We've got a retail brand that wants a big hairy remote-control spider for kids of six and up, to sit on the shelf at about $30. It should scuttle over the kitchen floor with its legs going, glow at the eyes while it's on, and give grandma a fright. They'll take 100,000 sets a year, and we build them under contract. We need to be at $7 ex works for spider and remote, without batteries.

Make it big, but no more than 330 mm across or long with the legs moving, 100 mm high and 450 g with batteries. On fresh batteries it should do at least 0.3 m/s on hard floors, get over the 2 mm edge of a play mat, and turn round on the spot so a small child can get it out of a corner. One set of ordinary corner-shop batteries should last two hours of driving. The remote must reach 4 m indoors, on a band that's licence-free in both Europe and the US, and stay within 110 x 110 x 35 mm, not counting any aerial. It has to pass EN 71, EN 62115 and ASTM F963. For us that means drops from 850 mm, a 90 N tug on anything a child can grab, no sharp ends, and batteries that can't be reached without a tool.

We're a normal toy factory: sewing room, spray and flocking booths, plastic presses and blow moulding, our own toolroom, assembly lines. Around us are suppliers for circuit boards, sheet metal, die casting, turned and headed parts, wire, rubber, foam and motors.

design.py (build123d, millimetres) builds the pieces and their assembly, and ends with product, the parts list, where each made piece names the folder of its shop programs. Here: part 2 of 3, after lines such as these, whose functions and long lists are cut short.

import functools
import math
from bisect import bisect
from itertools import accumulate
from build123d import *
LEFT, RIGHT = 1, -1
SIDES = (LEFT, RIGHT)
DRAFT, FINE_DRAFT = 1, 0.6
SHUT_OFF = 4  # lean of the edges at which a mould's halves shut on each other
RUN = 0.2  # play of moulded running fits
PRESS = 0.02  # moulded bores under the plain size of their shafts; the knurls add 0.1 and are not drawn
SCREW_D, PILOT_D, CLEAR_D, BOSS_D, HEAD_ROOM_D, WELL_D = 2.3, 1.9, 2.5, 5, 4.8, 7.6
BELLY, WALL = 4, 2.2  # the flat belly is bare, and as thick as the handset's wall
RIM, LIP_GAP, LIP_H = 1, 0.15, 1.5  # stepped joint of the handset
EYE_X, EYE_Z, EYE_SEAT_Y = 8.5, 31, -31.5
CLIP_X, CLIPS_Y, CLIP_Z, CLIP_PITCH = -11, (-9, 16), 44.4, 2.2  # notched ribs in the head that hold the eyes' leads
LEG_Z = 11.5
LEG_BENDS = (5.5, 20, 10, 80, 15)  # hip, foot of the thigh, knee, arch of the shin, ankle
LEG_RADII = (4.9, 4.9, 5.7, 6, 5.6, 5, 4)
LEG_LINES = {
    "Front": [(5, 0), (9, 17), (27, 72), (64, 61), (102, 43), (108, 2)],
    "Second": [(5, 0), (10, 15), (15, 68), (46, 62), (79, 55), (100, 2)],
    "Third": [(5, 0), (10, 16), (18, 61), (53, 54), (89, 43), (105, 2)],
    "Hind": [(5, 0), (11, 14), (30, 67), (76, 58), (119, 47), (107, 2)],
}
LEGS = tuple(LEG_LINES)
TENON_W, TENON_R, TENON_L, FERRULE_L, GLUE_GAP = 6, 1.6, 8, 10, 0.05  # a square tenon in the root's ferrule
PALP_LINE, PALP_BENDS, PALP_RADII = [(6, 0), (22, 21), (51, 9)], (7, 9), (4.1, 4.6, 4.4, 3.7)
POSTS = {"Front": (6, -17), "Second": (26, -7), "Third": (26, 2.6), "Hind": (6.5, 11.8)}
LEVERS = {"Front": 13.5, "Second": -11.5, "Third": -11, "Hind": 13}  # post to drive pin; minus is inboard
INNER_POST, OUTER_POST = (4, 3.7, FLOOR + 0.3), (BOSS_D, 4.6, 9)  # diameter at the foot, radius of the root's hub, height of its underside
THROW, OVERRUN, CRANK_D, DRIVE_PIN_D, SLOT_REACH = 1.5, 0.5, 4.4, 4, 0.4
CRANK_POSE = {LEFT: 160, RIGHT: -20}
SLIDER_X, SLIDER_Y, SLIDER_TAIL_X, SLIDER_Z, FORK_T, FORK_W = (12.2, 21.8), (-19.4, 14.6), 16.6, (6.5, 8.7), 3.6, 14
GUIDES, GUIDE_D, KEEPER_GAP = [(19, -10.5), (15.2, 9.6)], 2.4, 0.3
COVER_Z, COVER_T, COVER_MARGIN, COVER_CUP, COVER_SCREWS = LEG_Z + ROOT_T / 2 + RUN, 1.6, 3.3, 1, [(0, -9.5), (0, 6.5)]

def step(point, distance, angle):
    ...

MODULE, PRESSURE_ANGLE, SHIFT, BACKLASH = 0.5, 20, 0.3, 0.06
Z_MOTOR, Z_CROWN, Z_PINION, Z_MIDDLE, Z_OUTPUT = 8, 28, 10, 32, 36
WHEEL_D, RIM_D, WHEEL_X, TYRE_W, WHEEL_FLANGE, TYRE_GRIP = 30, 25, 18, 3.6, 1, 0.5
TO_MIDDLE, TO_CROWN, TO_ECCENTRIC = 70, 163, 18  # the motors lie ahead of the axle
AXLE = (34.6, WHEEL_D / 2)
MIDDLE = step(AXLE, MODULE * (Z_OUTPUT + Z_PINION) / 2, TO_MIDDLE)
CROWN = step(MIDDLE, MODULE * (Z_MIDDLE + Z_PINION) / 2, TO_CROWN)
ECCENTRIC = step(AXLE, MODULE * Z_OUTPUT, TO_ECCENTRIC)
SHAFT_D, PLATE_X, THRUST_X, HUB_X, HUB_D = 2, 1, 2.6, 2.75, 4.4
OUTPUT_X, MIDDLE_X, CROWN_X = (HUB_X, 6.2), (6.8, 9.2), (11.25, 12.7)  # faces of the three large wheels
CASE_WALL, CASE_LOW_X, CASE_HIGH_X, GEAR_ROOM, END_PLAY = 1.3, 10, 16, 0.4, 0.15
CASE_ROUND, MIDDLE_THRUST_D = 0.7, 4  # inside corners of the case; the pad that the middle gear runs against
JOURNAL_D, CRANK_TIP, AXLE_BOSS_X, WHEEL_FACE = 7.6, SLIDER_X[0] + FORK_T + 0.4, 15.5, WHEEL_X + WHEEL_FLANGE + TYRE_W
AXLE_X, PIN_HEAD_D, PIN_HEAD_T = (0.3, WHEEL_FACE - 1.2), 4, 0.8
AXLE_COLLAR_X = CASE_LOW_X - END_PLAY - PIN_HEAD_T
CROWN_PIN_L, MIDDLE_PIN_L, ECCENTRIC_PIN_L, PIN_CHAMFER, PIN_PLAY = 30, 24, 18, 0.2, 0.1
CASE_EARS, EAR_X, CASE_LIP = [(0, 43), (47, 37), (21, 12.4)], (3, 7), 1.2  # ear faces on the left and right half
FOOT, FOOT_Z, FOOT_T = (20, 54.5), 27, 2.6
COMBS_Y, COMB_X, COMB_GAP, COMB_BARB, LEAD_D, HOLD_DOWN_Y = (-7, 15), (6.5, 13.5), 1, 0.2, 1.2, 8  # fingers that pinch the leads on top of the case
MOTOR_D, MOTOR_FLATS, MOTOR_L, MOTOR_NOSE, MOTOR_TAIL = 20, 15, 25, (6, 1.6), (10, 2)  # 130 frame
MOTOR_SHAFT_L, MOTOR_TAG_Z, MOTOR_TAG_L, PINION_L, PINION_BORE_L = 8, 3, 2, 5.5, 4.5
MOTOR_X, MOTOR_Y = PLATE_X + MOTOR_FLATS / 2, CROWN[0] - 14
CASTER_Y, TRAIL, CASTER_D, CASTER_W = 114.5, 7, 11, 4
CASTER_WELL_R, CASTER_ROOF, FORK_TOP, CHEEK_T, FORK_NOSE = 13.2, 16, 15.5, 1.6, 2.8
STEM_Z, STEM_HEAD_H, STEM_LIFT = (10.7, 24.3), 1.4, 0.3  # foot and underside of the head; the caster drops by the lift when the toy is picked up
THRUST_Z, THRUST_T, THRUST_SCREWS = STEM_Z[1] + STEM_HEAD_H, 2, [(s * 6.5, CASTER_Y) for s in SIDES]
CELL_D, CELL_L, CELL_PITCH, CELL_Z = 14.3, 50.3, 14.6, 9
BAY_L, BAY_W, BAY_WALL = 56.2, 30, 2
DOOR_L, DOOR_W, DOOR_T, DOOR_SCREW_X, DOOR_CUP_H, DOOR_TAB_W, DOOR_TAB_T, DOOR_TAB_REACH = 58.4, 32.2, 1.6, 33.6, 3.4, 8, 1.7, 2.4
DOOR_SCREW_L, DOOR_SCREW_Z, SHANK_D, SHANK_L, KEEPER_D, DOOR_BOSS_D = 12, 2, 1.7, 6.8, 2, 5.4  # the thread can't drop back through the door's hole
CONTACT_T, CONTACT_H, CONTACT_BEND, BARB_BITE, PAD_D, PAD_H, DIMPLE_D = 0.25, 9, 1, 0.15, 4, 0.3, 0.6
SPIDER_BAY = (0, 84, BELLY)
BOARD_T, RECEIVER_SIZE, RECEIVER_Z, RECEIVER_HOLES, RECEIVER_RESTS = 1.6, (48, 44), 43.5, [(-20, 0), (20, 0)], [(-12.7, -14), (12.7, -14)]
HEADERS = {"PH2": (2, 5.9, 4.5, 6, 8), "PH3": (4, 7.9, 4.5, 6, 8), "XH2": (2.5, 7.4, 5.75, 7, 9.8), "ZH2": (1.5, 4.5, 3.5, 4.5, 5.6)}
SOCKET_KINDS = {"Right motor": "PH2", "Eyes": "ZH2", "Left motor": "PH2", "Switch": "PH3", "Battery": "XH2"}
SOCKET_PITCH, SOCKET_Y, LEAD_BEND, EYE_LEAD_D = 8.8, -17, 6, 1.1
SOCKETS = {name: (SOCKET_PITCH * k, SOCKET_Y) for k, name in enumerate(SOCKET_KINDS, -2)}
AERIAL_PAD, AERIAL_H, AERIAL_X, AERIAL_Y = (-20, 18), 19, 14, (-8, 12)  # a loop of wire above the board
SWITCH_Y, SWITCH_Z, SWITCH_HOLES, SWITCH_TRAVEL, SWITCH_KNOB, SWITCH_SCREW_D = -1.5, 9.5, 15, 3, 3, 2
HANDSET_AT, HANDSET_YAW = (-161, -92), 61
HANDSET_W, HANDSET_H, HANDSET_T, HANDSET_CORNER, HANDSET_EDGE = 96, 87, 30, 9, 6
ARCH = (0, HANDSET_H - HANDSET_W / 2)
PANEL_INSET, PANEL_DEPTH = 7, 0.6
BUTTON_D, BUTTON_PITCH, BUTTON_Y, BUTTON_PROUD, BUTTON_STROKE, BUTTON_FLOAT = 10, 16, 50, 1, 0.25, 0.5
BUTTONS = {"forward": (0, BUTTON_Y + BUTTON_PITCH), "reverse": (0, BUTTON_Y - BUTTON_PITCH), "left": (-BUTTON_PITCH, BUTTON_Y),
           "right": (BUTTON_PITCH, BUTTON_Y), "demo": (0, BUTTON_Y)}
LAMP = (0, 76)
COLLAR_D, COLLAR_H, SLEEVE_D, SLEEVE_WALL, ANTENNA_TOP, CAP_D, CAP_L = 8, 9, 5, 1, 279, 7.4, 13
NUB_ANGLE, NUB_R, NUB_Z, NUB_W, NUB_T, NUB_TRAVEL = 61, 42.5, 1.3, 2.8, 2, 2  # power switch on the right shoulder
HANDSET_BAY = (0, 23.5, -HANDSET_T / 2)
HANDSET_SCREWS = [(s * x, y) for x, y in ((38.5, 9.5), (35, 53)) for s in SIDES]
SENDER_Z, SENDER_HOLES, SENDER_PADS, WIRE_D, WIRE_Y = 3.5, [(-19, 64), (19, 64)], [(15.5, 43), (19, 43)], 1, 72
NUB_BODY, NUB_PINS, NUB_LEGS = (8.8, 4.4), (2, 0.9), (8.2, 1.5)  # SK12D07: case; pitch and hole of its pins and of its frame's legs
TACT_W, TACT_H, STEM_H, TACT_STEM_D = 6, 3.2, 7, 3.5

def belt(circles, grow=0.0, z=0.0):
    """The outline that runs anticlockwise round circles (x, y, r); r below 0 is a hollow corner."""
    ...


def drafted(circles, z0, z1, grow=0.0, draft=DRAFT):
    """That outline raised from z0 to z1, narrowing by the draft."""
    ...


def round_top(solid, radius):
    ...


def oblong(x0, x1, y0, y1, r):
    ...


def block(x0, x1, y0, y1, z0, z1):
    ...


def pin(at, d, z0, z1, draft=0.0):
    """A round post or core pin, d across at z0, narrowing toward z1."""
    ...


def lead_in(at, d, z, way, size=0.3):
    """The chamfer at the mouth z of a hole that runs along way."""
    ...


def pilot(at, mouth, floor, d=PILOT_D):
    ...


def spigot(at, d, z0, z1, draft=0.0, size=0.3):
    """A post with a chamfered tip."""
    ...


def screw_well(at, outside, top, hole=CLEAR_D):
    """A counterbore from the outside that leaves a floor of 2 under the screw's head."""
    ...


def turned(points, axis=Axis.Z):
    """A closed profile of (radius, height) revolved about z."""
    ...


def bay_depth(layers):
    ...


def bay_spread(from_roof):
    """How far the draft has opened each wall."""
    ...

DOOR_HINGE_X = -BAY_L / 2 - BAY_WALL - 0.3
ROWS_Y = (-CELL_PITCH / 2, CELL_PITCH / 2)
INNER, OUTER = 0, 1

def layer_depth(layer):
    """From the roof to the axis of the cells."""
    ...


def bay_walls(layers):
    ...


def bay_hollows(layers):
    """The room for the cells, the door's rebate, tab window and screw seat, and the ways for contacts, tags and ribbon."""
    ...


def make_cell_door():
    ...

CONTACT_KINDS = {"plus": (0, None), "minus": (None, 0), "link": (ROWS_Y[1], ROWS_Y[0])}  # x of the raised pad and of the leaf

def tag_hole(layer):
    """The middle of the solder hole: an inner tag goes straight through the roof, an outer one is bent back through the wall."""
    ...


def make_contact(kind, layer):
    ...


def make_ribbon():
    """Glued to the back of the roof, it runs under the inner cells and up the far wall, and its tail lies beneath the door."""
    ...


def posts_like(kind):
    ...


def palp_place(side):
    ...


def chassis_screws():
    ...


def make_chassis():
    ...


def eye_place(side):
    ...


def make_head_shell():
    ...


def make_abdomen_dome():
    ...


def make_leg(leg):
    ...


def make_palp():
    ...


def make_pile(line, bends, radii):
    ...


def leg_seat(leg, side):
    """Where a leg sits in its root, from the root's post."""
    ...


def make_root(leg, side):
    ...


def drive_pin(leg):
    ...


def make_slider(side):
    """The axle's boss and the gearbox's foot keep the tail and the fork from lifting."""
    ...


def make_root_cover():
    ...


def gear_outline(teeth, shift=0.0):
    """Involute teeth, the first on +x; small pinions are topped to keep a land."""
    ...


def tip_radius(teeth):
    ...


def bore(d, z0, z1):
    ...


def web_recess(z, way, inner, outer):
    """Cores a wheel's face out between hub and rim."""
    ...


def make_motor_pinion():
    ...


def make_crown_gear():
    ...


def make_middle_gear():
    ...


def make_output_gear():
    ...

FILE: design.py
def make_eccentric_gear():
    outside = CASE_LOW_X + CASE_WALL + 0.2
    with BuildPart() as gear:
        extrude(Pos(0, 0, OUTPUT_X[0]) * gear_outline(Z_OUTPUT, SHIFT), OUTPUT_X[1] - OUTPUT_X[0], dir=(0, 0, 1))
        add([pin((0, 0), JOURNAL_D + 1.8, OUTPUT_X[1], CASE_LOW_X - END_PLAY, DRAFT), pin((0, 0), JOURNAL_D, OUTPUT_X[1], outside)])
        add(spigot((THROW, 0), CRANK_D, outside, CRANK_TIP))
        add([web_recess(OUTPUT_X[0], 1, 2.5, 7), *bore(SHAFT_D + RUN, HUB_X, ECCENTRIC_PIN_L / 2 + 0.8)], mode=Mode.SUBTRACT)
    return gear.part


def pin_profile(z0, z1, collar=()):
    """(radius, height) of a steel pin with chamfered ends; a collar's corners may take the place of its upper end."""
    r, c = SHAFT_D / 2, PIN_CHAMFER
    return [(0, z0), (r - c, z0), (r, z0 + c), *collar, *([(r, z1 - c), (r - c, z1)] if not collar or collar[-1][1] < z1 else []), (0, z1)]


def flat_collar(z):
    return [(SHAFT_D / 2, z), (PIN_HEAD_D / 2, z), (PIN_HEAD_D / 2, z + PIN_HEAD_T), (SHAFT_D / 2, z + PIN_HEAD_T)]


CHEEK_X = CASTER_W / 2 + RUN + CHEEK_T
PIN_PROFILES = {
    "crown": pin_profile(-CROWN_PIN_L / 2, CROWN_PIN_L / 2), "middle": pin_profile(-MIDDLE_PIN_L / 2, MIDDLE_PIN_L / 2),
    "eccentric": pin_profile(-ECCENTRIC_PIN_L / 2, ECCENTRIC_PIN_L / 2),
    "axle": pin_profile(*AXLE_X, flat_collar(AXLE_COLLAR_X)),  # the collar stops the output gear, and passes the wheel's pressing force to it
    "caster": pin_profile(-CHEEK_X - 0.2, CHEEK_X + PIN_HEAD_T, flat_collar(CHEEK_X)[:-1]),
    "stem": pin_profile(STEM_Z[0], THRUST_Z, [*flat_collar(STEM_Z[1])[:-1], (0.4, THRUST_Z)]),  # it turns on the point of its head
}


def make_pin(kind):
    with BuildPart() as wire:
        with BuildSketch(Plane.XZ):
            Polygon(*PIN_PROFILES[kind], align=None)
        revolve(axis=Axis.Z)
    return wire.part


def make_wheel():
    seat, face = WHEEL_X + WHEEL_FLANGE, WHEEL_FACE
    with BuildPart() as wheel:
        with BuildSketch(Plane.XZ):
            r, hub, inner = RIM_D / 2, BOSS_D / 2, AXLE_BOSS_X + 2 * END_PLAY
            Polygon((0, inner), (hub - 0.1, inner), (hub, WHEEL_X), (r + 1, WHEEL_X), (r + 1, seat), (r, seat), (r, face - 0.7), (r - 0.4, face),
                    (r - 1.5, face), (r - 1.6, WHEEL_X + 1.6), (hub + 0.1, WHEEL_X + 1.6), (hub, face), (0, face), align=None)
        revolve(axis=Axis.Z)
        add(bore(SHAFT_D - PRESS, inner, AXLE_X[1]), mode=Mode.SUBTRACT)  # the axle bottoms in it
    return wheel.part


def make_tyre():
    # Drawn at its free bore; the rim stretches it by 2%
    with BuildPart() as tyre:
        with BuildSketch(Plane.XZ) as profile:
            with Locations(((RIM_D - TYRE_GRIP) / 2, 0)):
                Rectangle((WHEEL_D - RIM_D + TYRE_GRIP) / 2, TYRE_W, align=Align.MIN)
            fillet(profile.vertices().group_by(Axis.X)[-1], 1)
        revolve(axis=Axis.Z)
    return tyre.part


MOTOR_REAR, BULKHEAD_Y = MOTOR_Y - MOTOR_L, (MOTOR_Y + 0.1, MOTOR_Y + 1.5)
MOTOR_BOX = (MOTOR_REAR - RUN, MOTOR_Y + 3, CROWN[1] - MOTOR_D / 2 - 0.1, CROWN[1] + MOTOR_D / 2 + 0.1)
CASE_TOP = MOTOR_BOX[3] + CASE_WALL + 0.1
_corners = oblong(*MOTOR_BOX, CASE_ROUND + 0.2)
MOTOR_ROOM = [_corners[0], (*CROWN, MODULE * Z_CROWN / 2 + 0.85 + GEAR_ROOM), *_corners[1:]]
GEAR_ROOMS = [(*AXLE, tip_radius(Z_OUTPUT) + GEAR_ROOM), (*ECCENTRIC, tip_radius(Z_OUTPUT) + MODULE * 2 * SHIFT + GEAR_ROOM), (*MIDDLE, tip_radius(Z_MIDDLE) + GEAR_ROOM)]


def case_top(x):
    return CASE_TOP - (abs(x) - PLATE_X) * math.tan(math.radians(FINE_DRAFT))


def case_shape(grow):
    """A case half from the centre plate outward, grown from its inside by so much."""
    return [round_top(drafted(room, PLATE_X - (not grow), x + grow, grow + 0.1, FINE_DRAFT), CASE_ROUND + grow) for room, x in ((MOTOR_ROOM, CASE_HIGH_X), (GEAR_ROOMS, CASE_LOW_X))]


def ear_outlines():
    anchors = [(CASE_EARS[0][0], MOTOR_BOX[3] - 2), (CASE_EARS[1][0] - 1, CASE_EARS[1][1] - 6), (CASE_EARS[2][0] + 4, CASE_EARS[2][1])]
    return [[(*ear, BOSS_D / 2), (*anchor, BOSS_D / 2 + 0.5)] for ear, anchor in zip(CASE_EARS, anchors)]


def cradle_half(d, x):
    """Half the width of a motor's cradle, which opens toward the centre plate."""
    return d / 2 + 0.05 + (MOTOR_X - x) * math.tan(math.radians(SHUT_OFF))


def motor_notch(d, y0, y1):
    """A cradle for the motor's nose or tail, open toward the centre plate."""
    return Plane.YZ.offset(y0) * drafted([(CROWN[1], x, cradle_half(d, x)) for x in (MOTOR_X, -6)], 0, y1 - y0, 0, 0)


def make_case_half(side):
    low, high, ear = CASE_LOW_X + CASE_WALL, CASE_HIGH_X + CASE_WALL, EAR_X[side == RIGHT]
    foot, foot_root = oblong(FOOT[1] - 4, FOOT[1] + 4, FOOT_Z, FOOT_Z + FOOT_T, 0.4), CASE_LOW_X - CASE_ROUND - 0.2
    with BuildPart() as case:
        add(case_shape(CASE_WALL) + [drafted(outline, PLATE_X, ear) for outline in ear_outlines()])
        add([pin(AXLE, BOSS_D, low, AXLE_BOSS_X, DRAFT), pin(MIDDLE, BOSS_D, low, MIDDLE_PIN_L / 2 + 1.5, DRAFT),
             drafted(foot, foot_root, FOOT[0] + 3, (FOOT[0] - foot_root) * math.tan(math.radians(FINE_DRAFT)), FINE_DRAFT)])
        add([drafted(oblong(y - 1.7, y + 1.7, CASE_TOP - 0.8, CASE_TOP + COMB_GAP + 1.8, 0.4), PLATE_X, COMB_X[0]) for y in COMBS_Y])
        with BuildSketch(*[Plane.YZ.offset(y) for y in COMBS_Y]):  # fingers that follow the case's draft, each with a barb at its tip
            tip = COMB_X[1]
            Polygon(*[(case_top(x) + COMB_GAP + up, x) for up, x in ((0, PLATE_X), (1.6, PLATE_X), (1.6, tip), (0.5, tip), (-COMB_BARB, tip - 0.9), (0, tip - 1.4))], align=None)
        extrude(amount=1.4, both=True)
        add(case_shape(0), mode=Mode.SUBTRACT)
        bulkhead = oblong(*BULKHEAD_Y, MOTOR_BOX[2] - 0.6, MOTOR_BOX[3] + 0.6, 0.3)
        add(drafted(bulkhead, CASE_HIGH_X + 0.5, PLATE_X + 3, 0, FINE_DRAFT))
        flanks = case.faces().filter_by(Plane.YZ, tolerance=1).filter_by_position(Axis.X, *BULKHEAD_Y).sort_by(SortBy.AREA)[-2:]
        fillet([edge for face in flanks for edge in face.edges().sort_by(Axis.Z)[1:]], CASE_ROUND / 2)
        add([pin(CROWN, BOSS_D, CASE_HIGH_X + 0.5, CROWN_X[1] + END_PLAY, DRAFT), pin(MIDDLE, MIDDLE_THRUST_D, CASE_LOW_X + 0.5, MIDDLE_X[1] + END_PLAY, DRAFT)])
        add([motor_notch(MOTOR_NOSE[0], MOTOR_Y, MOTOR_Y + 2), motor_notch(MOTOR_TAIL[0], MOTOR_REAR - 3, MOTOR_REAR + 1)], mode=Mode.SUBTRACT)
        # bearings, pin seats and the slot for the screw in the foot
        add([pin(AXLE, SHAFT_D + RUN, 0, high), lead_in(AXLE, SHAFT_D + RUN, CASE_LOW_X, 1), pin(ECCENTRIC, JOURNAL_D + 0.3, 0, high), lead_in(ECCENTRIC, JOURNAL_D + 0.3, CASE_LOW_X, 1),
             pin(MIDDLE, SHAFT_D + PIN_PLAY, 0, MIDDLE_PIN_L / 2 + 0.3), lead_in(MIDDLE, SHAFT_D, MIDDLE_X[1] + END_PLAY, 1),
             pin(CROWN, SHAFT_D + PIN_PLAY, 0, CROWN_PIN_L / 2 + 0.3), lead_in(CROWN, SHAFT_D, CROWN_X[1] + END_PLAY, 1),
             Plane.XZ.offset(-FOOT_Z + 1) * drafted([(FOOT[1], FOOT[0], CLEAR_D / 2), (FOOT[1], FOOT[0] + 6, CLEAR_D / 2 + 0.1)], 0, -FOOT_T - 2, 0, 0)], mode=Mode.SUBTRACT)
        add([cut for at in CASE_EARS for cut in ([pin(at, CLEAR_D, 0, ear)] if side == LEFT else pilot(at, PLATE_X, ear))], mode=Mode.SUBTRACT)
        if side == RIGHT:
            mirror(about=Plane.XY, mode=Mode.REPLACE)
    return case.part


def motor_saddle(d, y0, y1):
    """A tongue on the centre plate that enters the case's cradle and carries the motor's nose or tail."""
    level = lambda x, less: belt(oblong(y0 + less, y1 - less, *[CROWN[1] - s * (cradle_half(d, x) - 0.15) for s in SIDES], 0.2), 0, x)
    tongue = Solid.make_loft([level(PLATE_X, 0), level(MOTOR_X - 0.3 * d, 0.06)], ruled=True)
    return tongue - Plane.YZ.offset(y0 - 1) * pin((CROWN[1], MOTOR_X), d + 0.1, 0, y1 - y0 + 2)


def make_centre_plate():
    with BuildPart() as plate:
        with BuildSketch():
            add([Face(belt(room, CASE_WALL + 0.1)) for room in (MOTOR_ROOM, GEAR_ROOMS)] + [Face(belt(outline)) for outline in ear_outlines()])
        extrude(amount=PLATE_X)
        add(drafted(GEAR_ROOMS, PLATE_X, PLATE_X + CASE_LIP, 0, 10) - drafted(GEAR_ROOMS, PLATE_X, PLATE_X + CASE_LIP, -CASE_LIP, -DRAFT))  # a lip centres each case half
        add([motor_saddle(MOTOR_NOSE[0], *BULKHEAD_Y), motor_saddle(MOTOR_TAIL[0], MOTOR_REAR - 1.5, MOTOR_REAR - RUN)])
        add([pin(at, HUB_D, PLATE_X, THRUST_X) for at in (AXLE, MIDDLE, CROWN, ECCENTRIC)])
        mirror(about=Plane.XY)
        add([pin(at, d, -THRUST_X, THRUST_X) for at, d in [(AXLE, SHAFT_D + RUN), *[(at, SHAFT_D + PIN_PLAY) for at in (MIDDLE, CROWN, ECCENTRIC)], *[(at, CLEAR_D) for at in CASE_EARS]]]
            + [lead_in(at, SHAFT_D + RUN, s * THRUST_X, -s) for at in (AXLE, MIDDLE, CROWN, ECCENTRIC) for s in SIDES], mode=Mode.SUBTRACT)
    return plate.part


def make_caster_fork():
    inner, axle_z, top, hub = CASTER_W / 2 + RUN, CASTER_D / 2, FORK_TOP, STEM_Z[0] - 1
    with BuildPart() as fork:
        with BuildSketch(Plane.YZ):
            Polygon((-FORK_NOSE, top), (0.1 - FORK_NOSE, hub), (TRAIL - 1.6, axle_z - 2.6), (TRAIL + 1.6, axle_z - 2.6), (TRAIL + 2.6, axle_z - 1.6), (TRAIL + 2.8, top), align=None)
        extrude(amount=CHEEK_X + 0.1, both=True)
        with BuildSketch(Plane.XZ):  # draft on the cheeks, and the gap for the wheel
            Polygon((-inner - 0.12, 0), (inner + 0.12, 0), (inner, top - 2.8), (-inner, top - 2.8), align=None)
            for s in SIDES:
                Polygon(*[(s * (CHEEK_X - 0.06), 0), (s * 6, 0), (s * 6, top), (s * (CHEEK_X + 0.1), top)][::s], align=None)
        extrude(amount=2 * TRAIL, both=True, mode=Mode.SUBTRACT)
        add(drafted(oblong(-inner - 0.5, inner + 0.5, 0.1 - FORK_NOSE, FORK_NOSE - 0.1, 0.2), top, hub))
        add([pin((0, 0), SHAFT_D - PRESS, top, STEM_Z[0]), lead_in((0, 0), SHAFT_D, top, -1), caster_pin_hole()], mode=Mode.SUBTRACT)  # the stem bottoms in its hole
    return fork.part


def caster_pin_hole():
    return Plane.YZ * pin((TRAIL, CASTER_D / 2), SHAFT_D - PRESS, -40, 40)


def make_caster_cap():
    """The thrust bearing of the caster's stem."""
    with BuildPart() as cap:
        with BuildSketch():
            SlotCenterToCenter(2 * THRUST_SCREWS[0][0], BOSS_D + 1)
            with Locations(*[(x, 0) for x, _ in THRUST_SCREWS]):
                Circle(CLEAR_D / 2, mode=Mode.SUBTRACT)
        extrude(amount=THRUST_T)
    return cap.part


def make_caster_wheel():
    with BuildPart() as wheel:
        Cylinder(CASTER_D / 2, CASTER_W)
        fillet(wheel.edges().filter_by(GeomType.CIRCLE), 1.8)
        add([turned([(2.1, s * 2), (3.6, s * 2), (3.4, s * 1), (2.3, s * 1)]) for s in SIDES] + bore(SHAFT_D + RUN, -CASTER_W / 2, CASTER_W), mode=Mode.SUBTRACT)
    return wheel.part


def make_receiver():
    with BuildPart() as board:
        with BuildSketch():
            RectangleRounded(*RECEIVER_SIZE, 2)
            with Locations(*RECEIVER_HOLES):
                Circle(CLEAR_D / 2, mode=Mode.SUBTRACT)
            with Locations(AERIAL_PAD):
                Circle(WIRE_D / 2 + 0.1, mode=Mode.SUBTRACT)
        extrude(amount=BOARD_T)
    return board.part


AERIAL_LINE = [(*AERIAL_PAD, -1), *[(x, y, AERIAL_H) for x, y in (AERIAL_PAD, (AERIAL_X, AERIAL_PAD[1]), (AERIAL_X, AERIAL_Y[0]), (-AERIAL_X, AERIAL_Y[0]), (-AERIAL_X, AERIAL_Y[1]))]]
AERIAL_BEND = 3


def make_aerial():
    with BuildPart() as wire:
        with BuildLine():
            for a, b, c in zip(AERIAL_LINE, AERIAL_LINE[1:], AERIAL_LINE[2:]):
                before, after = Vector(a if a == AERIAL_LINE[0] else (Vector(a) + b) / 2), Vector(c if c == AERIAL_LINE[-1] else (Vector(b) + c) / 2)
                FilletPolyline(before, b, after, radius=AERIAL_BEND)
        with BuildSketch(Plane(AERIAL_LINE[0])):
            Circle(WIRE_D / 2)
        sweep()
    return wire.part


# ---------------------------------------------------------------- handset

_foot = HANDSET_W / 2 - HANDSET_CORNER
HANDSET = [(_foot, HANDSET_CORNER, HANDSET_CORNER), (*ARCH, HANDSET_W / 2), (-_foot, HANDSET_CORNER, HANDSET_CORNER)]
SLEEVE_SEAT = HANDSET_H - 0.5
NUB = step(ARCH, NUB_R, NUB_ANGLE)


def handset_body(side, inset=0.0):
    """The front (1) or rear (-1) half as a solid, with rounded edges."""
    solid = drafted(HANDSET, 0, side * (HANDSET_T / 2 - inset), -inset, FINE_DRAFT)
    return solid.fillet(HANDSET_EDGE - inset, solid.faces().sort_by(Axis.Z)[-(side > 0)].edges())


def along_antenna(d, y0, y1):
    return Plane.XZ * pin((0, 0), d, -y0, -y1)


def nub_place():
    return Pos(*NUB, NUB_Z) * Rot(0, 0, NUB_ANGLE - 90)


def nub_holes():
    """Place along the switch and diameter of the holes for its three pins and two legs."""
    return [(k * NUB_PINS[0], NUB_PINS[1]) for k in (-1, 0, 1)] + [(s * NUB_LEGS[0] / 2, NUB_LEGS[1]) for s in SIDES]


def nub_slot():
    return nub_place() * block(-NUB_TRAVEL / 2 - NUB_W / 2 - OVERRUN, NUB_TRAVEL / 2 + NUB_W / 2 + OVERRUN, 0, 12, -NUB_Z, NUB_T / 2 + OVERRUN)


def antenna_bore():
    return [along_antenna(SLEEVE_D + 2 * GLUE_GAP, SLEEVE_SEAT, HANDSET_H + COLLAR_H + 1), along_antenna(WIRE_D + 0.1, WIRE_Y, HANDSET_H)]


def half_collar(side):
    collar = along_antenna(COLLAR_D, HANDSET_H - RIM, HANDSET_H + COLLAR_H)
    return collar.fillet(0.8, collar.faces().sort_by(Axis.Y)[-1].edges()) & block(-9, 9, 0, 200, 0, side * 9)


def make_handset_front():
    face, inside = HANDSET_T / 2, HANDSET_T / 2 - WALL
    with BuildPart() as shell:
        add([handset_body(1), half_collar(1)])
        add([handset_body(1, WALL), drafted(HANDSET, 0, LIP_H + 0.2, -RIM), drafted(HANDSET, face - PANEL_DEPTH, face, -PANEL_INSET, 0)], mode=Mode.SUBTRACT)
        add([pin(at, BOSS_D - 0.2, 0, inside + 1, -DRAFT) for at in HANDSET_SCREWS] + [pin(at, BOSS_D - 0.2, SENDER_Z + BOARD_T, inside + 1, -DRAFT) for at in SENDER_HOLES])
        add([pin((x + BUTTON_D / 2 + 1.3, y), 1.2, inside + 1, inside - 2.2) for x, y in BUTTONS.values()])  # keys against turning
        add([cut for at in HANDSET_SCREWS for cut in pilot(at, 0, inside)] + [cut for at in SENDER_HOLES for cut in pilot(at, SENDER_Z + BOARD_T, inside)], mode=Mode.SUBTRACT)
        add([pin(at, BUTTON_D + 0.4, inside - 0.01, face) for at in BUTTONS.values()] + [pin(LAMP, 3.2, 0, face), nub_slot(), *antenna_bore()], mode=Mode.SUBTRACT)
    return shell.part


def make_handset_rear():
    back, bay = -HANDSET_T / 2, Pos(HANDSET_BAY)
    with BuildPart() as shell:
        add([handset_body(-1), half_collar(-1)])
        add(drafted(HANDSET, 0, LIP_H, -RIM - LIP_GAP) - nub_slot() - block(-COLLAR_D / 2 - RUN, COLLAR_D / 2 + RUN, ARCH[1], 200, 0, 9))
        add([handset_body(-1, WALL), drafted(HANDSET, 0, LIP_H, -WALL, -DRAFT)], mode=Mode.SUBTRACT)
        add([bay * wall for wall in bay_walls(1)] + [pin(at, WELL_D, 0, back + 1.6, -FINE_DRAFT) for at in HANDSET_SCREWS])
        # a rib and a post take the push of the buttons
        add([block(-8, 8, BUTTONS["reverse"][1] - 0.7, BUTTONS["reverse"][1] + 0.7, back + bay_depth(1) + 0.5, SENDER_Z),
             pin((0, BUTTON_Y + BUTTON_PITCH / 2), 3, SENDER_Z, back + 1, -FINE_DRAFT)])
        # a saddle carries the antenna's foot, and two cheeks take the thumb's push on the switch
        saddle = drafted(oblong(-2, 2, WIRE_Y + 4, WIRE_Y + 5.4, 0.3), 0, back + 1, 0, -FINE_DRAFT)
        cheeks = [nub_place() * drafted(oblong(*sorted(s * (NUB_BODY[0] / 2 + u) for u in (0.1, 1.3)), -NUB_BODY[1] / 2, 3.6, 0.3), 0, back - NUB_Z, 0, -FINE_DRAFT) for s in SIDES]
        add([saddle, (Part() + cheeks) & (handset_body(-1, RIM) + drafted(HANDSET, 0, LIP_H, -RIM - 0.4))])
        add([bay * hollow for hollow in bay_hollows(1)], mode=Mode.SUBTRACT)
        add([cut for at in HANDSET_SCREWS for cut in screw_well(at, back, 0)] + antenna_bore(), mode=Mode.SUBTRACT)
    return shell.part


BUTTON_FOOT = SENDER_Z + BOARD_T + STEM_H - 3  # the button's skirt starts here
BUTTON_FLANGE_D, BUTTON_FLANGE_Z = BUTTON_D + 3, HANDSET_T / 2 - WALL - BUTTON_FLOAT - BUTTON_FOOT


def make_button():
    """It floats between the switch's stem and the panel, so that no tolerance can hold the switch down."""
    flange, top = BUTTON_FLANGE_Z, HANDSET_T / 2 + BUTTON_PROUD - BUTTON_FOOT
    with BuildPart() as button:
        add(pin((0, 0), BUTTON_D, flange, top, DRAFT))
        fillet(button.edges().sort_by(Axis.Z)[-1], 0.8)
        add([pin((0, 0), BUTTON_FLANGE_D, flange - 1.3, flange), pin((0, 0), TACT_STEM_D + 2.3, flange, 0, DRAFT)])
        add([turned([(2.8, flange - 1.3), (3.8, flange - 1.3), (3.72, top - 1.5), (2.88, top - 1.5)]), pin((0, 0), TACT_STEM_D + RUN, 0, 3),
             pin((0, 0), 2.4, 0, top - 1.5), pin((BUTTON_D / 2 + 1.3, 0), 1.7, 0, top)], mode=Mode.SUBTRACT)
    return button.part


SENDER = [(15, 28, 2), (25, 44, 2), (*step(ARCH, 42, 54), 3), (*step(ARCH, 42, 68), 3), (*step(ARCH, 42, 112), 3), (*step(ARCH, 42, 126), 3), (-25, 44, 2), (-15, 28, 2)]


def make_transmitter():
    with BuildPart() as board:
        with BuildSketch():
            add(Face(belt(SENDER)))
            with Locations(*SENDER_HOLES):
                Circle(CLEAR_D / 2, mode=Mode.SUBTRACT)
            with Locations((0, WIRE_Y)):
                Circle(WIRE_D / 2 + 0.1, mode=Mode.SUBTRACT)
            for along, d in nub_holes():
                with Locations(step(NUB, along, NUB_ANGLE - 90)):
                    Circle(d / 2, mode=Mode.SUBTRACT)
        extrude(amount=BOARD_T)
    return board.part


WIRE_BEND, WIRE_END, WIRE_TOP = 2, SENDER_Z + BOARD_T + 1, ANTENNA_TOP - 4


def make_antenna_wire():
    # Soft insulated wire; its stripped end in the board is drawn as thick as the rest
    with BuildPart() as wire:
        with BuildLine(Plane.YZ):
            FilletPolyline((WIRE_TOP, 0), (WIRE_Y, 0), (WIRE_Y, WIRE_END), radius=WIRE_BEND)
        with BuildSketch(Plane.XZ.offset(-WIRE_TOP)):
            Circle(WIRE_D / 2)
        sweep()
    return wire.part


SLEEVE_L = ANTENNA_TOP - 2.5 - SLEEVE_SEAT


def make_antenna_sleeve():
    with BuildPart() as sleeve:
        with BuildSketch():
            Circle(SLEEVE_D / 2)
            Circle(SLEEVE_D / 2 - SLEEVE_WALL, mode=Mode.SUBTRACT)
        extrude(amount=SLEEVE_L)
    return sleeve.part


def make_antenna_cap():
    with BuildPart() as cap:
        add(pin((0, 0), CAP_D, 0, CAP_L, FINE_DRAFT))
        fillet(cap.edges().sort_by(Axis.Z)[-1], 2.8)
        add(pin((0, 0), SLEEVE_D + 0.28, 0, CAP_L - 2.5, FINE_DRAFT), mode=Mode.SUBTRACT)
    return cap.part


# ---------------------------------------------------------------- bought parts

@functools.cache
def make_screw(length, d=SCREW_D):
    head, high = 1.9 * d, 0.83 * d
    return Part() + turned([(0, -length), (0.11 * d, -length), (d / 2, 0.8 * d - length), (d / 2, 0), (head / 2, 0), (head / 2, 0.58 * high), (0.33 * head, high), (0, high)]) - [
        block(-w, w, -t, t, 0.46 * high, high) for w, t in ((0.5 * d, 0.12 * d), (0.12 * d, 0.5 * d))]


def make_door_screw():
    return make_screw(DOOR_SCREW_L) - turned([(SHANK_D / 2, 0), (SCREW_D, 0), (SCREW_D, -SHANK_L), (SHANK_D / 2, -SHANK_L)])


def make_cell():
    r = CELL_D / 2
    return Part() + turned([(0, 0), (r - 0.4, 0), (r, 0.5), (r, 48.6), (r - 0.4, 49.1), (2.55, 49.1), (2.55, CELL_L), (0, CELL_L)])


def make_motor_can():
    # The capacitor across its tags is not drawn
    with BuildPart() as can:
        with BuildSketch():
            Circle(MOTOR_D / 2)
            Rectangle(MOTOR_D, MOTOR_FLATS, mode=Mode.INTERSECT)
        extrude(amount=-MOTOR_L)
        fillet(can.faces().sort_by(Axis.Z)[0].edges() + can.faces().sort_by(Axis.Z)[-1].edges(), 0.8)
        tail = -MOTOR_L - MOTOR_TAIL[1]
        add([pin((0, 0), MOTOR_NOSE[0], 0, MOTOR_NOSE[1]), pin((0, 0), MOTOR_TAIL[0], -MOTOR_L, tail)])
        add([block(s * MOTOR_TAG_Z - 0.9, s * MOTOR_TAG_Z + 0.9, -0.2, 0.2, tail, tail - MOTOR_TAG_L) for s in SIDES])
        add([pin((0, 0), SHAFT_D + 0.06, -MOTOR_L, 3), pin((0, 0), 12.6, -18.2, -3.8)], mode=Mode.SUBTRACT)
    return can.part


def make_motor_rotor():
    return Part() + [pin((0, 0), SHAFT_D, 0.2 - MOTOR_L, MOTOR_SHAFT_L), pin((0, 0), 12, -18.1, -3.9)]

def make_lamp(lead):
    """3 mm lamp, its flange on z = 0."""
    with BuildPart() as lamp:
        add(pin((0, 0), 3, 1, 5.16))
        fillet(lamp.edges().sort_by(Axis.Z)[-1], 1.45)
        add([pin((0, 0), 3.8, 0, 1), *[block(s * 1.27 - 0.25, s * 1.27 + 0.25, -0.25, 0.25, -lead, 0) for s in SIDES]])
    return lamp.part


def make_switch_body():
    with BuildPart() as switch:
        with BuildSketch():
            RectangleRounded(19.6, 5.8, 1.5)
            with Locations(*[(s * SWITCH_HOLES / 2, 0) for s in SIDES]):
                Circle((SWITCH_SCREW_D + RUN) / 2, mode=Mode.SUBTRACT)
        extrude(amount=0.4)
        add([block(-5.2, 5.2, -2.9, 2.9, 0, 5), *[block(x - 0.2, x + 0.2, -0.8, 0.8, 5, 7.4) for x in (-3, 0, 3)]])
        add([block(-3.02, 3.02, -1.55, 1.55, 0, 2), block(-4.52, 4.52, -2.05, 2.05, 0.6, 3)], mode=Mode.SUBTRACT)
    return switch.part


def make_switch_knob():
    half = SWITCH_KNOB / 2
    return Part() + [block(-half, half, -half, half, -6.5, 1), block(-3, 3, -2, 2, 0.65, 2.95)]


def make_nub_body():
    (length, width), seat = NUB_BODY, SENDER_Z - NUB_Z
    with BuildPart() as body:
        add(block(-length / 2, length / 2, -width / 2, width / 2, -2.2, seat))
        add([block(x - 0.2, x + 0.2, 0.2 - d / 2, d / 2 - 0.2, seat, seat + BOARD_T + 0.8) for x, d in nub_holes()])
        add([block(-2.42, 2.42, 0, 3, -1.25, 1.25), block(-3.62, 3.62, -1.5, 1.5, -1.55, 1.55)], mode=Mode.SUBTRACT)
    return body.part


def make_nub():
    return Part() + [block(-NUB_W / 2, NUB_W / 2, 0, 8.3, -NUB_T / 2, NUB_T / 2), block(-2.6, 2.6, -1.45, 1.45, -1.5, 1.5)] - block(-0.3, 0.3, 7.7, 9, -NUB_T, NUB_T)


def make_tact_body():
    with BuildPart() as body:
        Box(TACT_W, TACT_W, TACT_H, align=(Align.CENTER, Align.CENTER, Align.MIN))
        add([block(s * 3, s * 4.5, y - 0.35, y + 0.35, 0, 0.3) for s in SIDES for y in (-2.25, 2.25)])
        add([pin((0, 0), TACT_STEM_D + 0.1, 2, TACT_H), pin((0, 0), 4.7, 1.6 - BUTTON_STROKE, 2.6)], mode=Mode.SUBTRACT)
    return body.part


def make_tact_stem():
    return Part() + [pin((0, 0), TACT_STEM_D, 2, STEM_H), pin((0, 0), 4.6, 1.6, 2.6)]


def make_socket(kind):
    # Its pins through the board are not drawn
    _, length, width, high, _ = HEADERS[kind]
    x, y = length / 2, width / 2
    return Part() + block(-x, x, -y, y, 0, high) - [block(0.55 - x, x - 0.55, 0.65 - y, y - 0.65, 1.5, high), block(-0.6, 0.6, 0, y, 2.5, high)]


def make_plug(kind):
    _, length, width, _, top = HEADERS[kind]
    x, y = length / 2 - 0.05, width / 2 - 0.05
    return Part() + [block(0.48 - x, x - 0.48, 0.6 - y, y - 0.6, 1.5, top), block(-x, x, 0.6 - y, y, top - 1, top), block(-0.5, 0.5, 0, y, 3, top)]


# ---------------------------------------------------------------- the pose

def slide_of(side):
    return THROW * math.cos(math.radians(CRANK_POSE[side]))


def swing_of(leg, side, slide):
    """The turn of a root about +z when its slider stands so far from the middle."""
    return math.degrees(math.atan(slide / (side * LEVERS[leg])))


def root_place(leg, side):
    return Pos(side * POSTS[leg][0], POSTS[leg][1], LEG_Z) * Rot(0, 0, swing_of(leg, side, slide_of(side)))


def leg_place(leg, side):
    return root_place(leg, side) * leg_seat(leg, side)


def on_axis(side, centre, angle=0.0, x=0.0):
    """A gear's own z runs outward from the centre plate; its first tooth points along angle."""
    return Plane((side * x, *centre), x_dir=(0, *step((0, 0), 1, angle)), z_dir=(side, 0, 0)).location


def meshed(angle, line, teeth, other):
    """The angle of a gear that lies along line from one that stands at angle."""
    return line + 180 + 180 / other - (angle - line) * teeth / other


def gear_angles(side):
    output = meshed(CRANK_POSE[side], TO_ECCENTRIC + 180, Z_OUTPUT, Z_OUTPUT)
    middle = meshed(output, TO_MIDDLE, Z_OUTPUT, Z_PINION)
    crown = meshed(middle, TO_CROWN, Z_MIDDLE, Z_PINION)
    return {"output": output, "middle": middle, "crown": crown, "pinion": 180 / Z_MOTOR - (crown - 180) * Z_CROWN / Z_MOTOR}


def motor_place(side):
    return Plane((side * MOTOR_X, MOTOR_Y, CROWN[1]), x_dir=(0, 0, 1), z_dir=(0, 1, 0)).location


def pinion_place(side):
    out, up = step((0, 0), 1, gear_angles(side)["pinion"])
    return Plane((side * MOTOR_X, MOTOR_Y + MOTOR_SHAFT_L - PINION_BORE_L, CROWN[1]), x_dir=(side * out, 0, up), z_dir=(0, 1, 0)).location


def contact_place(layers, layer, kind):
    """Flat on the drafted end wall."""
    deep, (end, y) = layer_depth(layer), {"plus": (1, ROWS_Y[0]), "minus": (1, ROWS_Y[1]), "link": (-1, 0)}[kind]
    return Plane((end * (BAY_L / 2 + bay_spread(deep)), y, bay_depth(layers) - deep), x_dir=(0, -end, 0), z_dir=(-end, 0, -bay_spread(1))).location


def cell_places(layers):
    """Each with its pip on a pad; those under the roof first."""
    return [Pos(way * (BAY_L / 2 + bay_spread(layer_depth(layer)) - CONTACT_T - PAD_H - CELL_L), y, bay_depth(layers) - layer_depth(layer)) * Rot(0, 90 * way, 0)
            for layer in range(layers) for y, way in zip(ROWS_Y, SIDES)]


UP = Rot(180, 0, 0)  # a screw that goes in from below
GEARBOX = Plane.YZ.location
HELD = Pos(*HANDSET_AT) * Rot(0, 0, HANDSET_YAW) * Rot(90, 0, 0)
BAYS = [(Pos(SPIDER_BAY), 2), (HELD * Pos(HANDSET_BAY), 1)]
ON_RECEIVER = Pos(0, SPIDER_BAY[1], RECEIVER_Z + BOARD_T)
ON_SENDER = HELD * Pos(0, 0, SENDER_Z + BOARD_T)
LAMP_LEAD = HANDSET_T / 2 - 5.16 - SENDER_Z - BOARD_T

if __name__ == "__main__":
    angles = {s: gear_angles(s) for s in SIDES}
    legs, piles = {leg: make_leg(leg) for leg in LEGS}, {leg: make_pile(LEG_LINES[leg], LEG_BENDS, LEG_RADII) for leg in LEGS}
    palp, palp_pile, door, door_screw, cell = make_palp(), make_pile(PALP_LINE, PALP_BENDS, PALP_RADII), make_cell_door(), make_door_screw(), make_cell()
    can, rotor, pinion, crown, middle = make_motor_can(), make_motor_rotor(), make_motor_pinion(), make_crown_gear(), make_middle_gear()
    output, eccentric, axle, wheel, tyre = make_output_gear(), make_eccentric_gear(), make_pin("axle"), make_wheel(), make_tyre()
    contacts, eye, socket, plug = {kind: make_contact(kind, INNER) for kind in CONTACT_KINDS}, make_lamp(4), make_socket("PH2"), make_plug("PH2")
    button, tact_body, tact_stem = make_button(), make_tact_body(), make_tact_stem()
    long_screw = make_screw(8)
    assembly = Compound(children=[
        Location() * make_chassis(),  # Chassis-1
        Location() * make_head_shell(),  # Head shell-1
        Location() * make_abdomen_dome(),  # Abdomen dome-1
        *[palp_place(s) * Rot(90, 0, 0) * palp for s in SIDES],  # Palp
        *[palp_place(s) * Rot(90, 0, 0) * palp_pile for s in SIDES],  # Palp pile
        *[eye_place(s) * Pos(0, 0, -1) * Rot(0, 0, 90) * eye for s in SIDES],  # Eye lamp
        *[leg_place("Front", s) * legs["Front"] for s in SIDES],  # Front leg
        *[leg_place("Second", s) * legs["Second"] for s in SIDES],  # Second leg
        *[leg_place("Third", s) * legs["Third"] for s in SIDES],  # Third leg
        *[leg_place("Hind", s) * legs["Hind"] for s in SIDES],  # Hind leg
        *[leg_place("Front", s) * piles["Front"] for s in SIDES],  # Front pile
        *[leg_place("Second", s) * piles["Second"] for s in SIDES],  # Second pile
        *[leg_place("Third", s) * piles["Third"] for s in SIDES],  # Third pile
        *[leg_place("Hind", s) * piles["Hind"] for s in SIDES],  # Hind pile
        root_place("Front", LEFT) * make_root("Front", LEFT),  # Front left root-1
        root_place("Second", LEFT) * make_root("Second", LEFT),  # Second left root-1
        root_place("Third", LEFT) * make_root("Third", LEFT),  # Third left root-1
        root_place("Hind", LEFT) * make_root("Hind", LEFT),  # Hind left root-1
        root_place("Front", RIGHT) * make_root("Front", RIGHT),  # Front right root-1
        root_place("Second", RIGHT) * make_root("Second", RIGHT),  # Second right root-1
        root_place("Third", RIGHT) * make_root("Third", RIGHT),  # Third right root-1
        root_place("Hind", RIGHT) * make_root("Hind", RIGHT),  # Hind right root-1
        Pos(0, slide_of(LEFT)) * make_slider(LEFT),  # Left slider-1
        Pos(0, slide_of(RIGHT)) * make_slider(RIGHT),  # Right slider-1
        Pos(0, 0, COVER_Z) * make_root_cover(),  # Root cover-1
        GEARBOX * make_centre_plate(),  # Centre plate-1
        GEARBOX * make_case_half(LEFT),  # Left gear case-1
        GEARBOX * make_case_half(RIGHT),  # Right gear case-1
        on_axis(LEFT, CROWN) * make_pin("crown"),  # Crown pin-1
        on_axis(LEFT, MIDDLE) * make_pin("middle"),  # Middle pin-1
        on_axis(LEFT, ECCENTRIC) * make_pin("eccentric"),  # Eccentric pin-1
        *[motor_place(s) * can for s in SIDES],  # Motor
        *[motor_place(s) * rotor for s in SIDES],  # Motor rotor
        *[pinion_place(s) * pinion for s in SIDES],  # Motor pinion
        *[on_axis(s, CROWN, angles[s]["crown"]) * crown for s in SIDES],  # Crown gear
        *[on_axis(s, MIDDLE, angles[s]["middle"]) * middle for s in SIDES],  # Middle gear
        *[on_axis(s, AXLE, angles[s]["output"]) * output for s in SIDES],  # Output gear
        *[on_axis(s, ECCENTRIC, CRANK_POSE[s]) * eccentric for s in SIDES],  # Eccentric gear
        *[on_axis(s, AXLE) * axle for s in SIDES],  # Axle
        *[on_axis(s, AXLE) * wheel for s in SIDES],  # Wheel
        *[on_axis(s, AXLE, x=WHEEL_X + WHEEL_FLANGE) * tyre for s in SIDES],  # Tyre
        Pos(0, CASTER_Y) * make_caster_fork(),  # Caster fork-1
        on_axis(LEFT, (CASTER_Y + TRAIL, CASTER_D / 2)) * make_caster_wheel(),  # Caster wheel-1
        on_axis(LEFT, (CASTER_Y + TRAIL, CASTER_D / 2)) * make_pin("caster"),  # Caster pin-1
        Pos(0, CASTER_Y) * make_pin("stem"),  # Caster stem-1
        Pos(0, CASTER_Y, THRUST_Z) * make_caster_cap(),  # Caster cap-1
        *[Pos(*at, THRUST_Z + THRUST_T) * long_screw for at in THRUST_SCREWS],  # Caster screw
        Pos(0, SWITCH_Y, SWITCH_Z) * make_switch_body(),  # Power switch-1
        Pos(SWITCH_TRAVEL / 2, SWITCH_Y, SWITCH_Z) * make_switch_knob(),  # Power knob-1
        Pos(0, SPIDER_BAY[1], RECEIVER_Z) * make_receiver(),  # Receiver-1
        Pos(0, SPIDER_BAY[1], RECEIVER_Z) * make_aerial(),  # Aerial-1
        *[ON_RECEIVER * Pos(*SOCKETS[name]) * socket for name in ("Right motor", "Left motor")],  # Socket
        *[ON_RECEIVER * Pos(*SOCKETS[name]) * plug for name in ("Right motor", "Left motor")],  # Plug
        ON_RECEIVER * Pos(*SOCKETS["Battery"]) * make_socket(SOCKET_KINDS["Battery"]),  # Battery socket-1
        ON_RECEIVER * Pos(*SOCKETS["Battery"]) * make_plug(SOCKET_KINDS["Battery"]),  # Battery plug-1
        ON_RECEIVER * Pos(*SOCKETS["Switch"]) * make_socket(SOCKET_KINDS["Switch"]),  # Switch socket-1
        ON_RECEIVER * Pos(*SOCKETS["Switch"]) * make_plug(SOCKET_KINDS["Switch"]),  # Switch plug-1
        ON_RECEIVER * Pos(*SOCKETS["Eyes"]) * make_socket(SOCKET_KINDS["Eyes"]),  # Eye socket-1
        ON_RECEIVER * Pos(*SOCKETS["Eyes"]) * make_plug(SOCKET_KINDS["Eyes"]),  # Eye plug-1
        *[bay * door for bay, _ in BAYS],  # Cell door
        *[bay * place * cell for bay, layers in BAYS for place in cell_places(layers)],  # Cell
        *[bay * contact_place(layers, INNER, "plus") * contacts["plus"] for bay, layers in BAYS],  # Plus contact
        *[bay * contact_place(layers, INNER, "minus") * contacts["minus"] for bay, layers in BAYS],  # Minus contact
        *[bay * contact_place(layers, INNER, "link") * contacts["link"] for bay, layers in BAYS],  # Link contact
        Pos(SPIDER_BAY) * contact_place(2, OUTER, "plus") * make_contact("plus", OUTER),  # Outer plus contact-1
        Pos(SPIDER_BAY) * contact_place(2, OUTER, "minus") * make_contact("minus", OUTER),  # Outer minus contact-1
        Pos(SPIDER_BAY) * contact_place(2, OUTER, "link") * make_contact("link", OUTER),  # Outer link contact-1
        Pos(SPIDER_BAY) * make_ribbon(),  # Ribbon-1
        *[Pos(*at, top - 2) * UP * long_screw for at, top in chassis_screws()],  # Shell screw
        *[Pos(*at, COVER_Z + COVER_T - (COVER_CUP if at in COVER_SCREWS else 0)) * long_screw for at in COVER_SCREWS + posts_like(OUTER_POST)],  # Cover screw
        *[on_axis(LEFT, at, x=EAR_X[0]) * make_screw(10) for at in CASE_EARS],  # Case screw
        *[Pos(s * FOOT[0], FOOT[1], FOOT_Z + FOOT_T + 0.02) * long_screw for s in SIDES],  # Gearbox screw
        *[Pos(s * SWITCH_HOLES / 2, SWITCH_Y, SWITCH_Z + 0.4) * make_screw(5, SWITCH_SCREW_D) for s in SIDES],  # Switch screw
        *[ON_RECEIVER * Pos(*at) * long_screw for at in RECEIVER_HOLES],  # Receiver screw
        *[bay * Pos(DOOR_SCREW_X, 0, DOOR_SCREW_Z) * UP * door_screw for bay, _ in BAYS],  # Door screw
        HELD * make_handset_front(),  # Handset front-1
        HELD * make_handset_rear(),  # Handset rear-1
        HELD * Pos(0, 0, SENDER_Z) * make_transmitter(),  # Transmitter-1
        *[ON_SENDER * Pos(*at) * tact_body for at in BUTTONS.values()],  # Tact switch
        *[ON_SENDER * Pos(*at) * tact_stem for at in BUTTONS.values()],  # Tact stem
        *[HELD * Pos(*at, BUTTON_FOOT) * button for at in BUTTONS.values()],  # Button
        ON_SENDER * Pos(*LAMP, LAMP_LEAD) * make_lamp(LAMP_LEAD),  # Handset lamp-1
        HELD * nub_place() * make_nub_body(),  # Handset switch-1
        HELD * nub_place() * Pos(NUB_TRAVEL / 2, 0) * make_nub(),  # Handset knob-1
        HELD * make_antenna_wire(),  # Antenna wire-1
        HELD * Pos(0, SLEEVE_SEAT) * Rot(-90, 0, 0) * make_antenna_sleeve(),  # Antenna sleeve-1
        HELD * Pos(0, ANTENNA_TOP - CAP_L) * Rot(-90, 0, 0) * make_antenna_cap(),  # Antenna cap-1
        *[HELD * Pos(*at, SENDER_Z) * UP * make_screw(8) for at in SENDER_HOLES],  # Transmitter screw
        *[HELD * Pos(*at, -2) * UP * long_screw for at in HANDSET_SCREWS],  # Handset screw
    ])

    FLOCK, MATT, GLOSS, NATURAL = "#17181b felt", "#17181b plastic", "#1b1c20 plastic", "#efece2 plastic"
    NAMES = {LEFT: "left", RIGHT: "right"}
    COPY = {LEFT: 1, RIGHT: 2}
    X, Y, Z = [1, 0, 0], [0, 1, 0], [0, 0, 1]

    def made(name, material, finish, **more):
        return {name: {"folder": name.lower().replace(" ", "_"), "material": material, "finish": finish, **more}}

    def bought(name, what, finish, grams, **more):
        return {name: {"bought": what, "finish": finish, "grams": grams, **more}}

    def copies(name, first, last):
        return [f"{name}-{k}" for k in range(first, last + 1)]

    def point(place, *at):
        return [round(v, 3) for v in (place * Pos(*at)).position]

    def way(place, *along):
        return [round(v, 5) for v in (place * Pos(*along)).position - place.position]

    def put(names, along=Z, travel=60):
        return {"put": [names] if isinstance(names, str) else names, "from": along, "travel": travel}

    def wire(finish, points, place=Location(), d=LEAD_D):
        spots = [Vector(point(place, *p)) for p in points]
        ways = [((b - p).normalized() if b != p else Vector()) + ((p - a).normalized() if a != p else Vector()) for a, p, b in zip(spots[:1] + spots, spots, spots[1:] + spots[-1:])]
        return {"d": d, "finish": finish, "through": [["spider", list(p), list(w.normalized())] for p, w in zip(spots, ways)]}

    def leg_copies(leg, s):
        return [f"{leg} leg-{COPY[s]}", f"{leg} pile-{COPY[s]}", f"{leg} {NAMES[s]} root-1"]

    def train(s):
        """Bodies, joints, couples, loops and joins of one side's drive."""
        n, k, slide = NAMES[s], COPY[s], slide_of(s)
        hinge = lambda name, at, axis=X, **more: {"name": f"{n} {name}", "type": "hinge", "on": "spider", "moves": f"{n} {name}", "at": list(at), "axis": axis, **more}
        couple = lambda follows, drive, ratio, *pair: {"follows": f"{n} {follows}", "drive": f"{n} {drive}", "ratio": ratio, "between": [f"{p}-{k}" for p in pair]}
        bodies = {f"{n} wheel": [f"{p}-{k}" for p in ("Axle", "Output gear", "Wheel", "Tyre")], f"{n} middle gear": [f"Middle gear-{k}"],
                  f"{n} crown gear": [f"Crown gear-{k}"], f"{n} rotor": [f"Motor rotor-{k}", f"Motor pinion-{k}"], f"{n} eccentric": [f"Eccentric gear-{k}"],
                  f"{n} slider": [f"{n.title()} slider-1"], **{f"{n} {leg.lower()} leg": leg_copies(leg, s) for leg in LEGS}}
        joints = [hinge("wheel", (s * WHEEL_X / 2, *AXLE)), hinge("middle gear", (s * MIDDLE_X[0], *MIDDLE)), hinge("crown gear", (s * MIDDLE_X[0], *CROWN)),
                  hinge("rotor", (s * MOTOR_X, MOTOR_Y, CROWN[1]), Y), hinge("eccentric", (s * OUTPUT_X[1], *ECCENTRIC)),
                  {**hinge("slider", (s * GUIDES[1][0], GUIDES[1][1], SLIDER_Z[1]), Y), "type": "slide", "range": [-THROW - slide, THROW - slide]},
                  *[hinge(f"{leg.lower()} leg", root_place(leg, s).position, Z, range=sorted(swing_of(leg, s, end) - swing_of(leg, s, slide) for end in (-THROW, THROW))) for leg in LEGS]]
        couples = [couple("middle gear", "wheel", -Z_OUTPUT / Z_PINION, "Middle gear", "Output gear"),
                   couple("crown gear", "middle gear", -Z_MIDDLE / Z_PINION, "Crown gear", "Middle gear"),
                   couple("rotor", "crown gear", s * Z_CROWN / Z_MOTOR, "Motor pinion", "Crown gear"),
                   couple("eccentric", "wheel", -1, "Eccentric gear", "Output gear")]
        loops = [{"between": [f"{n} slider", f"{n} eccentric"], "type": "slot", "at": [s * (SLIDER_X[0] + FORK_T / 2), *step(ECCENTRIC, THROW, CRANK_POSE[s])], "axis": X, "along": Z},
                 *[{"between": [f"{n} {leg.lower()} leg", f"{n} slider"], "type": "slot", "at": [s * drive_pin(leg)[0], drive_pin(leg)[1] + slide, LEG_Z], "axis": Z,
                    "along": way(root_place(leg, s), 1, 0, 0)} for leg in LEGS]]
        joins = [[f"{a}-{k}", f"{b}-{k}", "press"] for a, b in (("Motor pinion", "Motor rotor"), ("Output gear", "Axle"), ("Wheel", "Axle"), ("Tyre", "Wheel"))]
        for core, pile, root in (leg_copies(leg, s) for leg in LEGS):
            joins += [[pile, core, "glue"], [core, root, "glue"]]  # the closed ferrule carries bending and twist; cyanoacrylate keeps the tenon in it
        joins.append([f"Palp pile-{k}", f"Palp-{k}", "glue"])
        return {"bodies": bodies, "joints": joints, "couples": couples, "loops": loops, "joins": joins}

    def train_steps(s):
        """One side's gears from the centre plate outward."""
        k, n = COPY[s], NAMES[s]
        return [put(name, X) for name in (f"@{n} axle", f"Eccentric gear-{k}", f"Middle gear-{k}", f"@{n} motor", f"Crown gear-{k}")]

    def parts_of(s):
        """What is put together aside for one side."""
        k, n, out = COPY[s], NAMES[s], [s, 0, 0]
        flocked = lambda group, core, pile: {"group": f"{n} {group}", "steps": [{"put": [core]}, {"put": [pile], "in_place": "poured"}]}
        return [{"group": f"{n} axle", "steps": [{"put": [f"Axle-{k}"]}, put(f"Output gear-{k}", [-s, 0, 0], 20)]},
                {"group": f"{n} motor", "steps": [{"put": [f"Motor-{k}", f"Motor rotor-{k}"]}, put(f"Motor pinion-{k}", Y, 20)]},
                {"group": f"{n} wheel", "steps": [{"put": [f"Wheel-{k}"]}, put(f"Tyre-{k}", out, 20)]},
                flocked("palp", f"Palp-{k}", f"Palp pile-{k}"), *[flocked(f"{leg.lower()} leg", *leg_copies(leg, s)[:2]) for leg in LEGS]]

    def contact_copies(k, outer=False):
        return [f"Outer {kind} contact-{k}" if outer else f"{kind.title()} contact-{k}" for kind in CONTACT_KINDS]

    def door_steps(k, bay):
        return [{"put": [f"Cell door-{k}"], "turn": {"at": point(bay, DOOR_HINGE_X - RUN, 0, 0), "axis": way(bay, 0, 1, 0), "angle": 35}, "path": [way(bay, 8, 0, -17)]},
                put(f"Door screw-{k}", way(bay, 0, 0, -1), 20)]

    trains = [train(s) for s in SIDES]
    both = lambda key: [item for side in trains for item in side[key]]
    DOWN, FRONT, BACK, TOP = [0, 0, -1], way(HELD, 0, 0, 1), way(HELD, 0, 0, -1), way(HELD, 0, 1, 0)
    handset = ["Handset front-1", "Handset rear-1", "Transmitter-1", "Handset lamp-1", "Handset switch-1", "Handset knob-1", "Antenna wire-1", "Antenna sleeve-1", "Antenna cap-1",
               "Cell door-2", "Door screw-2", *contact_copies(2), *copies("Cell", 5, 6), *copies("Tact switch", 1, 5),
               *copies("Button", 1, 5), *copies("Transmitter screw", 1, 2), *copies("Handset screw", 1, 4)]

    sockets = [*copies("Socket", 1, 2), "Battery socket-1", "Switch socket-1", "Eye socket-1"]
    plugs = [*copies("Plug", 1, 2), "Battery plug-1", "Switch plug-1", "Eye plug-1"]

    # Supply rails and leads (wire 0.14 mm2 PVC, good for 2 A, and 0.08 mm2 to the eyes; plugs JST XH for the cells, three-pin PH for the switch, two-pin PH for the motors, ZH for the eyes):
    #   spider, 6 V from four LR6 cells, 0.45 A running and 1.5 A at double stall: inner minus tag > two cells > blue lead > two cells > outer plus tag >
    #   battery plug > reverse guard > 1.1 A resettable fuse > MOSFET switch.
    #   the slide switch works that MOSFET's gate (60 uA) through its own plug, and so cuts all of it; there are no holding brakes, encoders or sensors.
    #   each motor (0.2 A running, 0.7 A stalled): its own 0.25 A resettable fuse > a bridge of four MOSFETs (4 A), pulsed and braked by the controller > its plug > a red and a black lead.
    #   eyes (2 x 10 mA at 3 V): 6 V through a resistor > eye plug > both lamps in parallel. 3.3 V, 8 mA from the regulator feeds detector, decoder and controller.
    #   handset, 3 V from two LR6 cells, 30 mA: tags > transmitter, with its reverse guard, 0.1 A resettable fuse, switch, five keys, lamp and antenna.
    # The combs pinch the leads of motors and switch; the eyes' leads stay with the head. A dab of hot-melt relieves each soldered end and is not drawn
    LEAD_Z = case_top(COMB_X[0] + 3) + COMB_GAP / 2

    def lane(s, k):
        return s * (EAR_X[1] + LEAD_D / 2 + k * (LEAD_D + 0.1))

    def plug_mouth(name, pole):
        (x, y), (span, *_, top) = SOCKETS[name], HEADERS[SOCKET_KINDS[name]]
        return x + pole * span / 2, y + SPIDER_BAY[1], RECEIVER_Z + BOARD_T + top

    def from_plug(name, pole):
        x, y, z = plug_mouth(name, pole)
        return [(x, *step((y - LEAD_BEND, z), LEAD_BEND, angle)) for angle in range(0, 141, 20)]

    def over_case(name, pole, x, until):
        """From a plug through the waist and along the top of the gearbox."""
        start = from_plug(name, pole)
        return start + [((start[0][0] + 2 * x) / 3, 45, 48.5), (x, 34, LEAD_Z + 1.6), *[(x, y, LEAD_Z) for y in range(COMBS_Y[1] + 9, COMBS_Y[0] - 5, -5) if y >= until]]

    def motor_lead(s, pole):
        x, y, z = s * MOTOR_X, MOTOR_REAR - MOTOR_TAIL[1] - MOTOR_TAG_L / 2, CROWN[1] + pole * MOTOR_TAG_Z
        out = lane(s, pole < 0)
        last = [(out, y - 1.3, LEAD_Z - 4.4), (x + s * 0.3, y - 0.4, z + 0.9)] if pole > 0 else [(out + s * 0.8, y - 1.6, LEAD_Z - 5), (x + s * 3.6, y - 1, z + 5), (x + s * 0.7, y, z)]
        return over_case(f"{NAMES[s].title()} motor", -pole * s, out, MOTOR_REAR - 1) + [(out, y - 0.3, LEAD_Z - 1.4), *last]

    def eye_leg(s, pole, back=5):
        return s * EYE_X, EYE_SEAT_Y + back, EYE_Z + pole * 1.27

    def eye_lead(pole):
        """From its plug through the waist, along the crown of the head and down its brow."""
        start, x, z = from_plug("Eyes", pole), CLIP_X + pole * CLIP_PITCH / 2, CLIP_Z + 1.4
        crown = [(x + 4, 45, 50.5), (x + 5, 36, 46.5), (x + 4, 28, 44.8), *[(x, y, z) for y in (CLIPS_Y[1] + 2, CLIPS_Y[1] - 2, CLIPS_Y[0] + 2, CLIPS_Y[0] - 2)]]
        last = [(x + 1, -23.6, 37.5)] if pole > 0 else [(x + 0.6, -23.4, 37), (x + 0.8, -24, 32.5)]
        return start + crown + [(x + 0.5, -16, 44), (x + 0.8, -21, 41), *last, eye_leg(RIGHT, pole)]

    def eye_link(pole):
        z = EYE_Z + pole * 1.27
        return [eye_leg(RIGHT, pole), *[(x, y, z) for x, y in ((-5.5, -23.9), (0, -22.4), (5.5, -23.9))], eye_leg(LEFT, pole)]

    def switch_lead(pole):
        """Round the gearbox's flank and in under it, to the switch's middle and outer tag."""
        bend, y, z, top = 3.2, SWITCH_Y + pole * 1.4, COVER_Z + COVER_T + 0.75, lane(LEFT, 2 + (pole > 0))
        flank = [*[step((CASE_HIGH_X, CASE_TOP - 2.4), bend, angle) for angle in (90, 60, 30, 0)], *[step((CASE_HIGH_X, z + bend), bend, angle) for angle in (0, -30, -60, -90)]]
        last = [(8, y, z), (3, y, z), (0, SWITCH_Y + 0.8, z)] if pole > 0 else [(8, y, z), (3, SWITCH_Y - 0.8, z)]
        return over_case("Switch", pole, top, HOLD_DOWN_Y) + [(top + 0.3, y + 4, LEAD_Z + 0.1), (top + 1.6, y + 1.2, LEAD_Z + 0.2), *[(u, y, v) for u, v in flank], *last]

    def tag(layers, layer, pole):
        return (contact_place(layers, layer, "plus" if pole > 0 else "minus") * tag_hole(layer).location).position
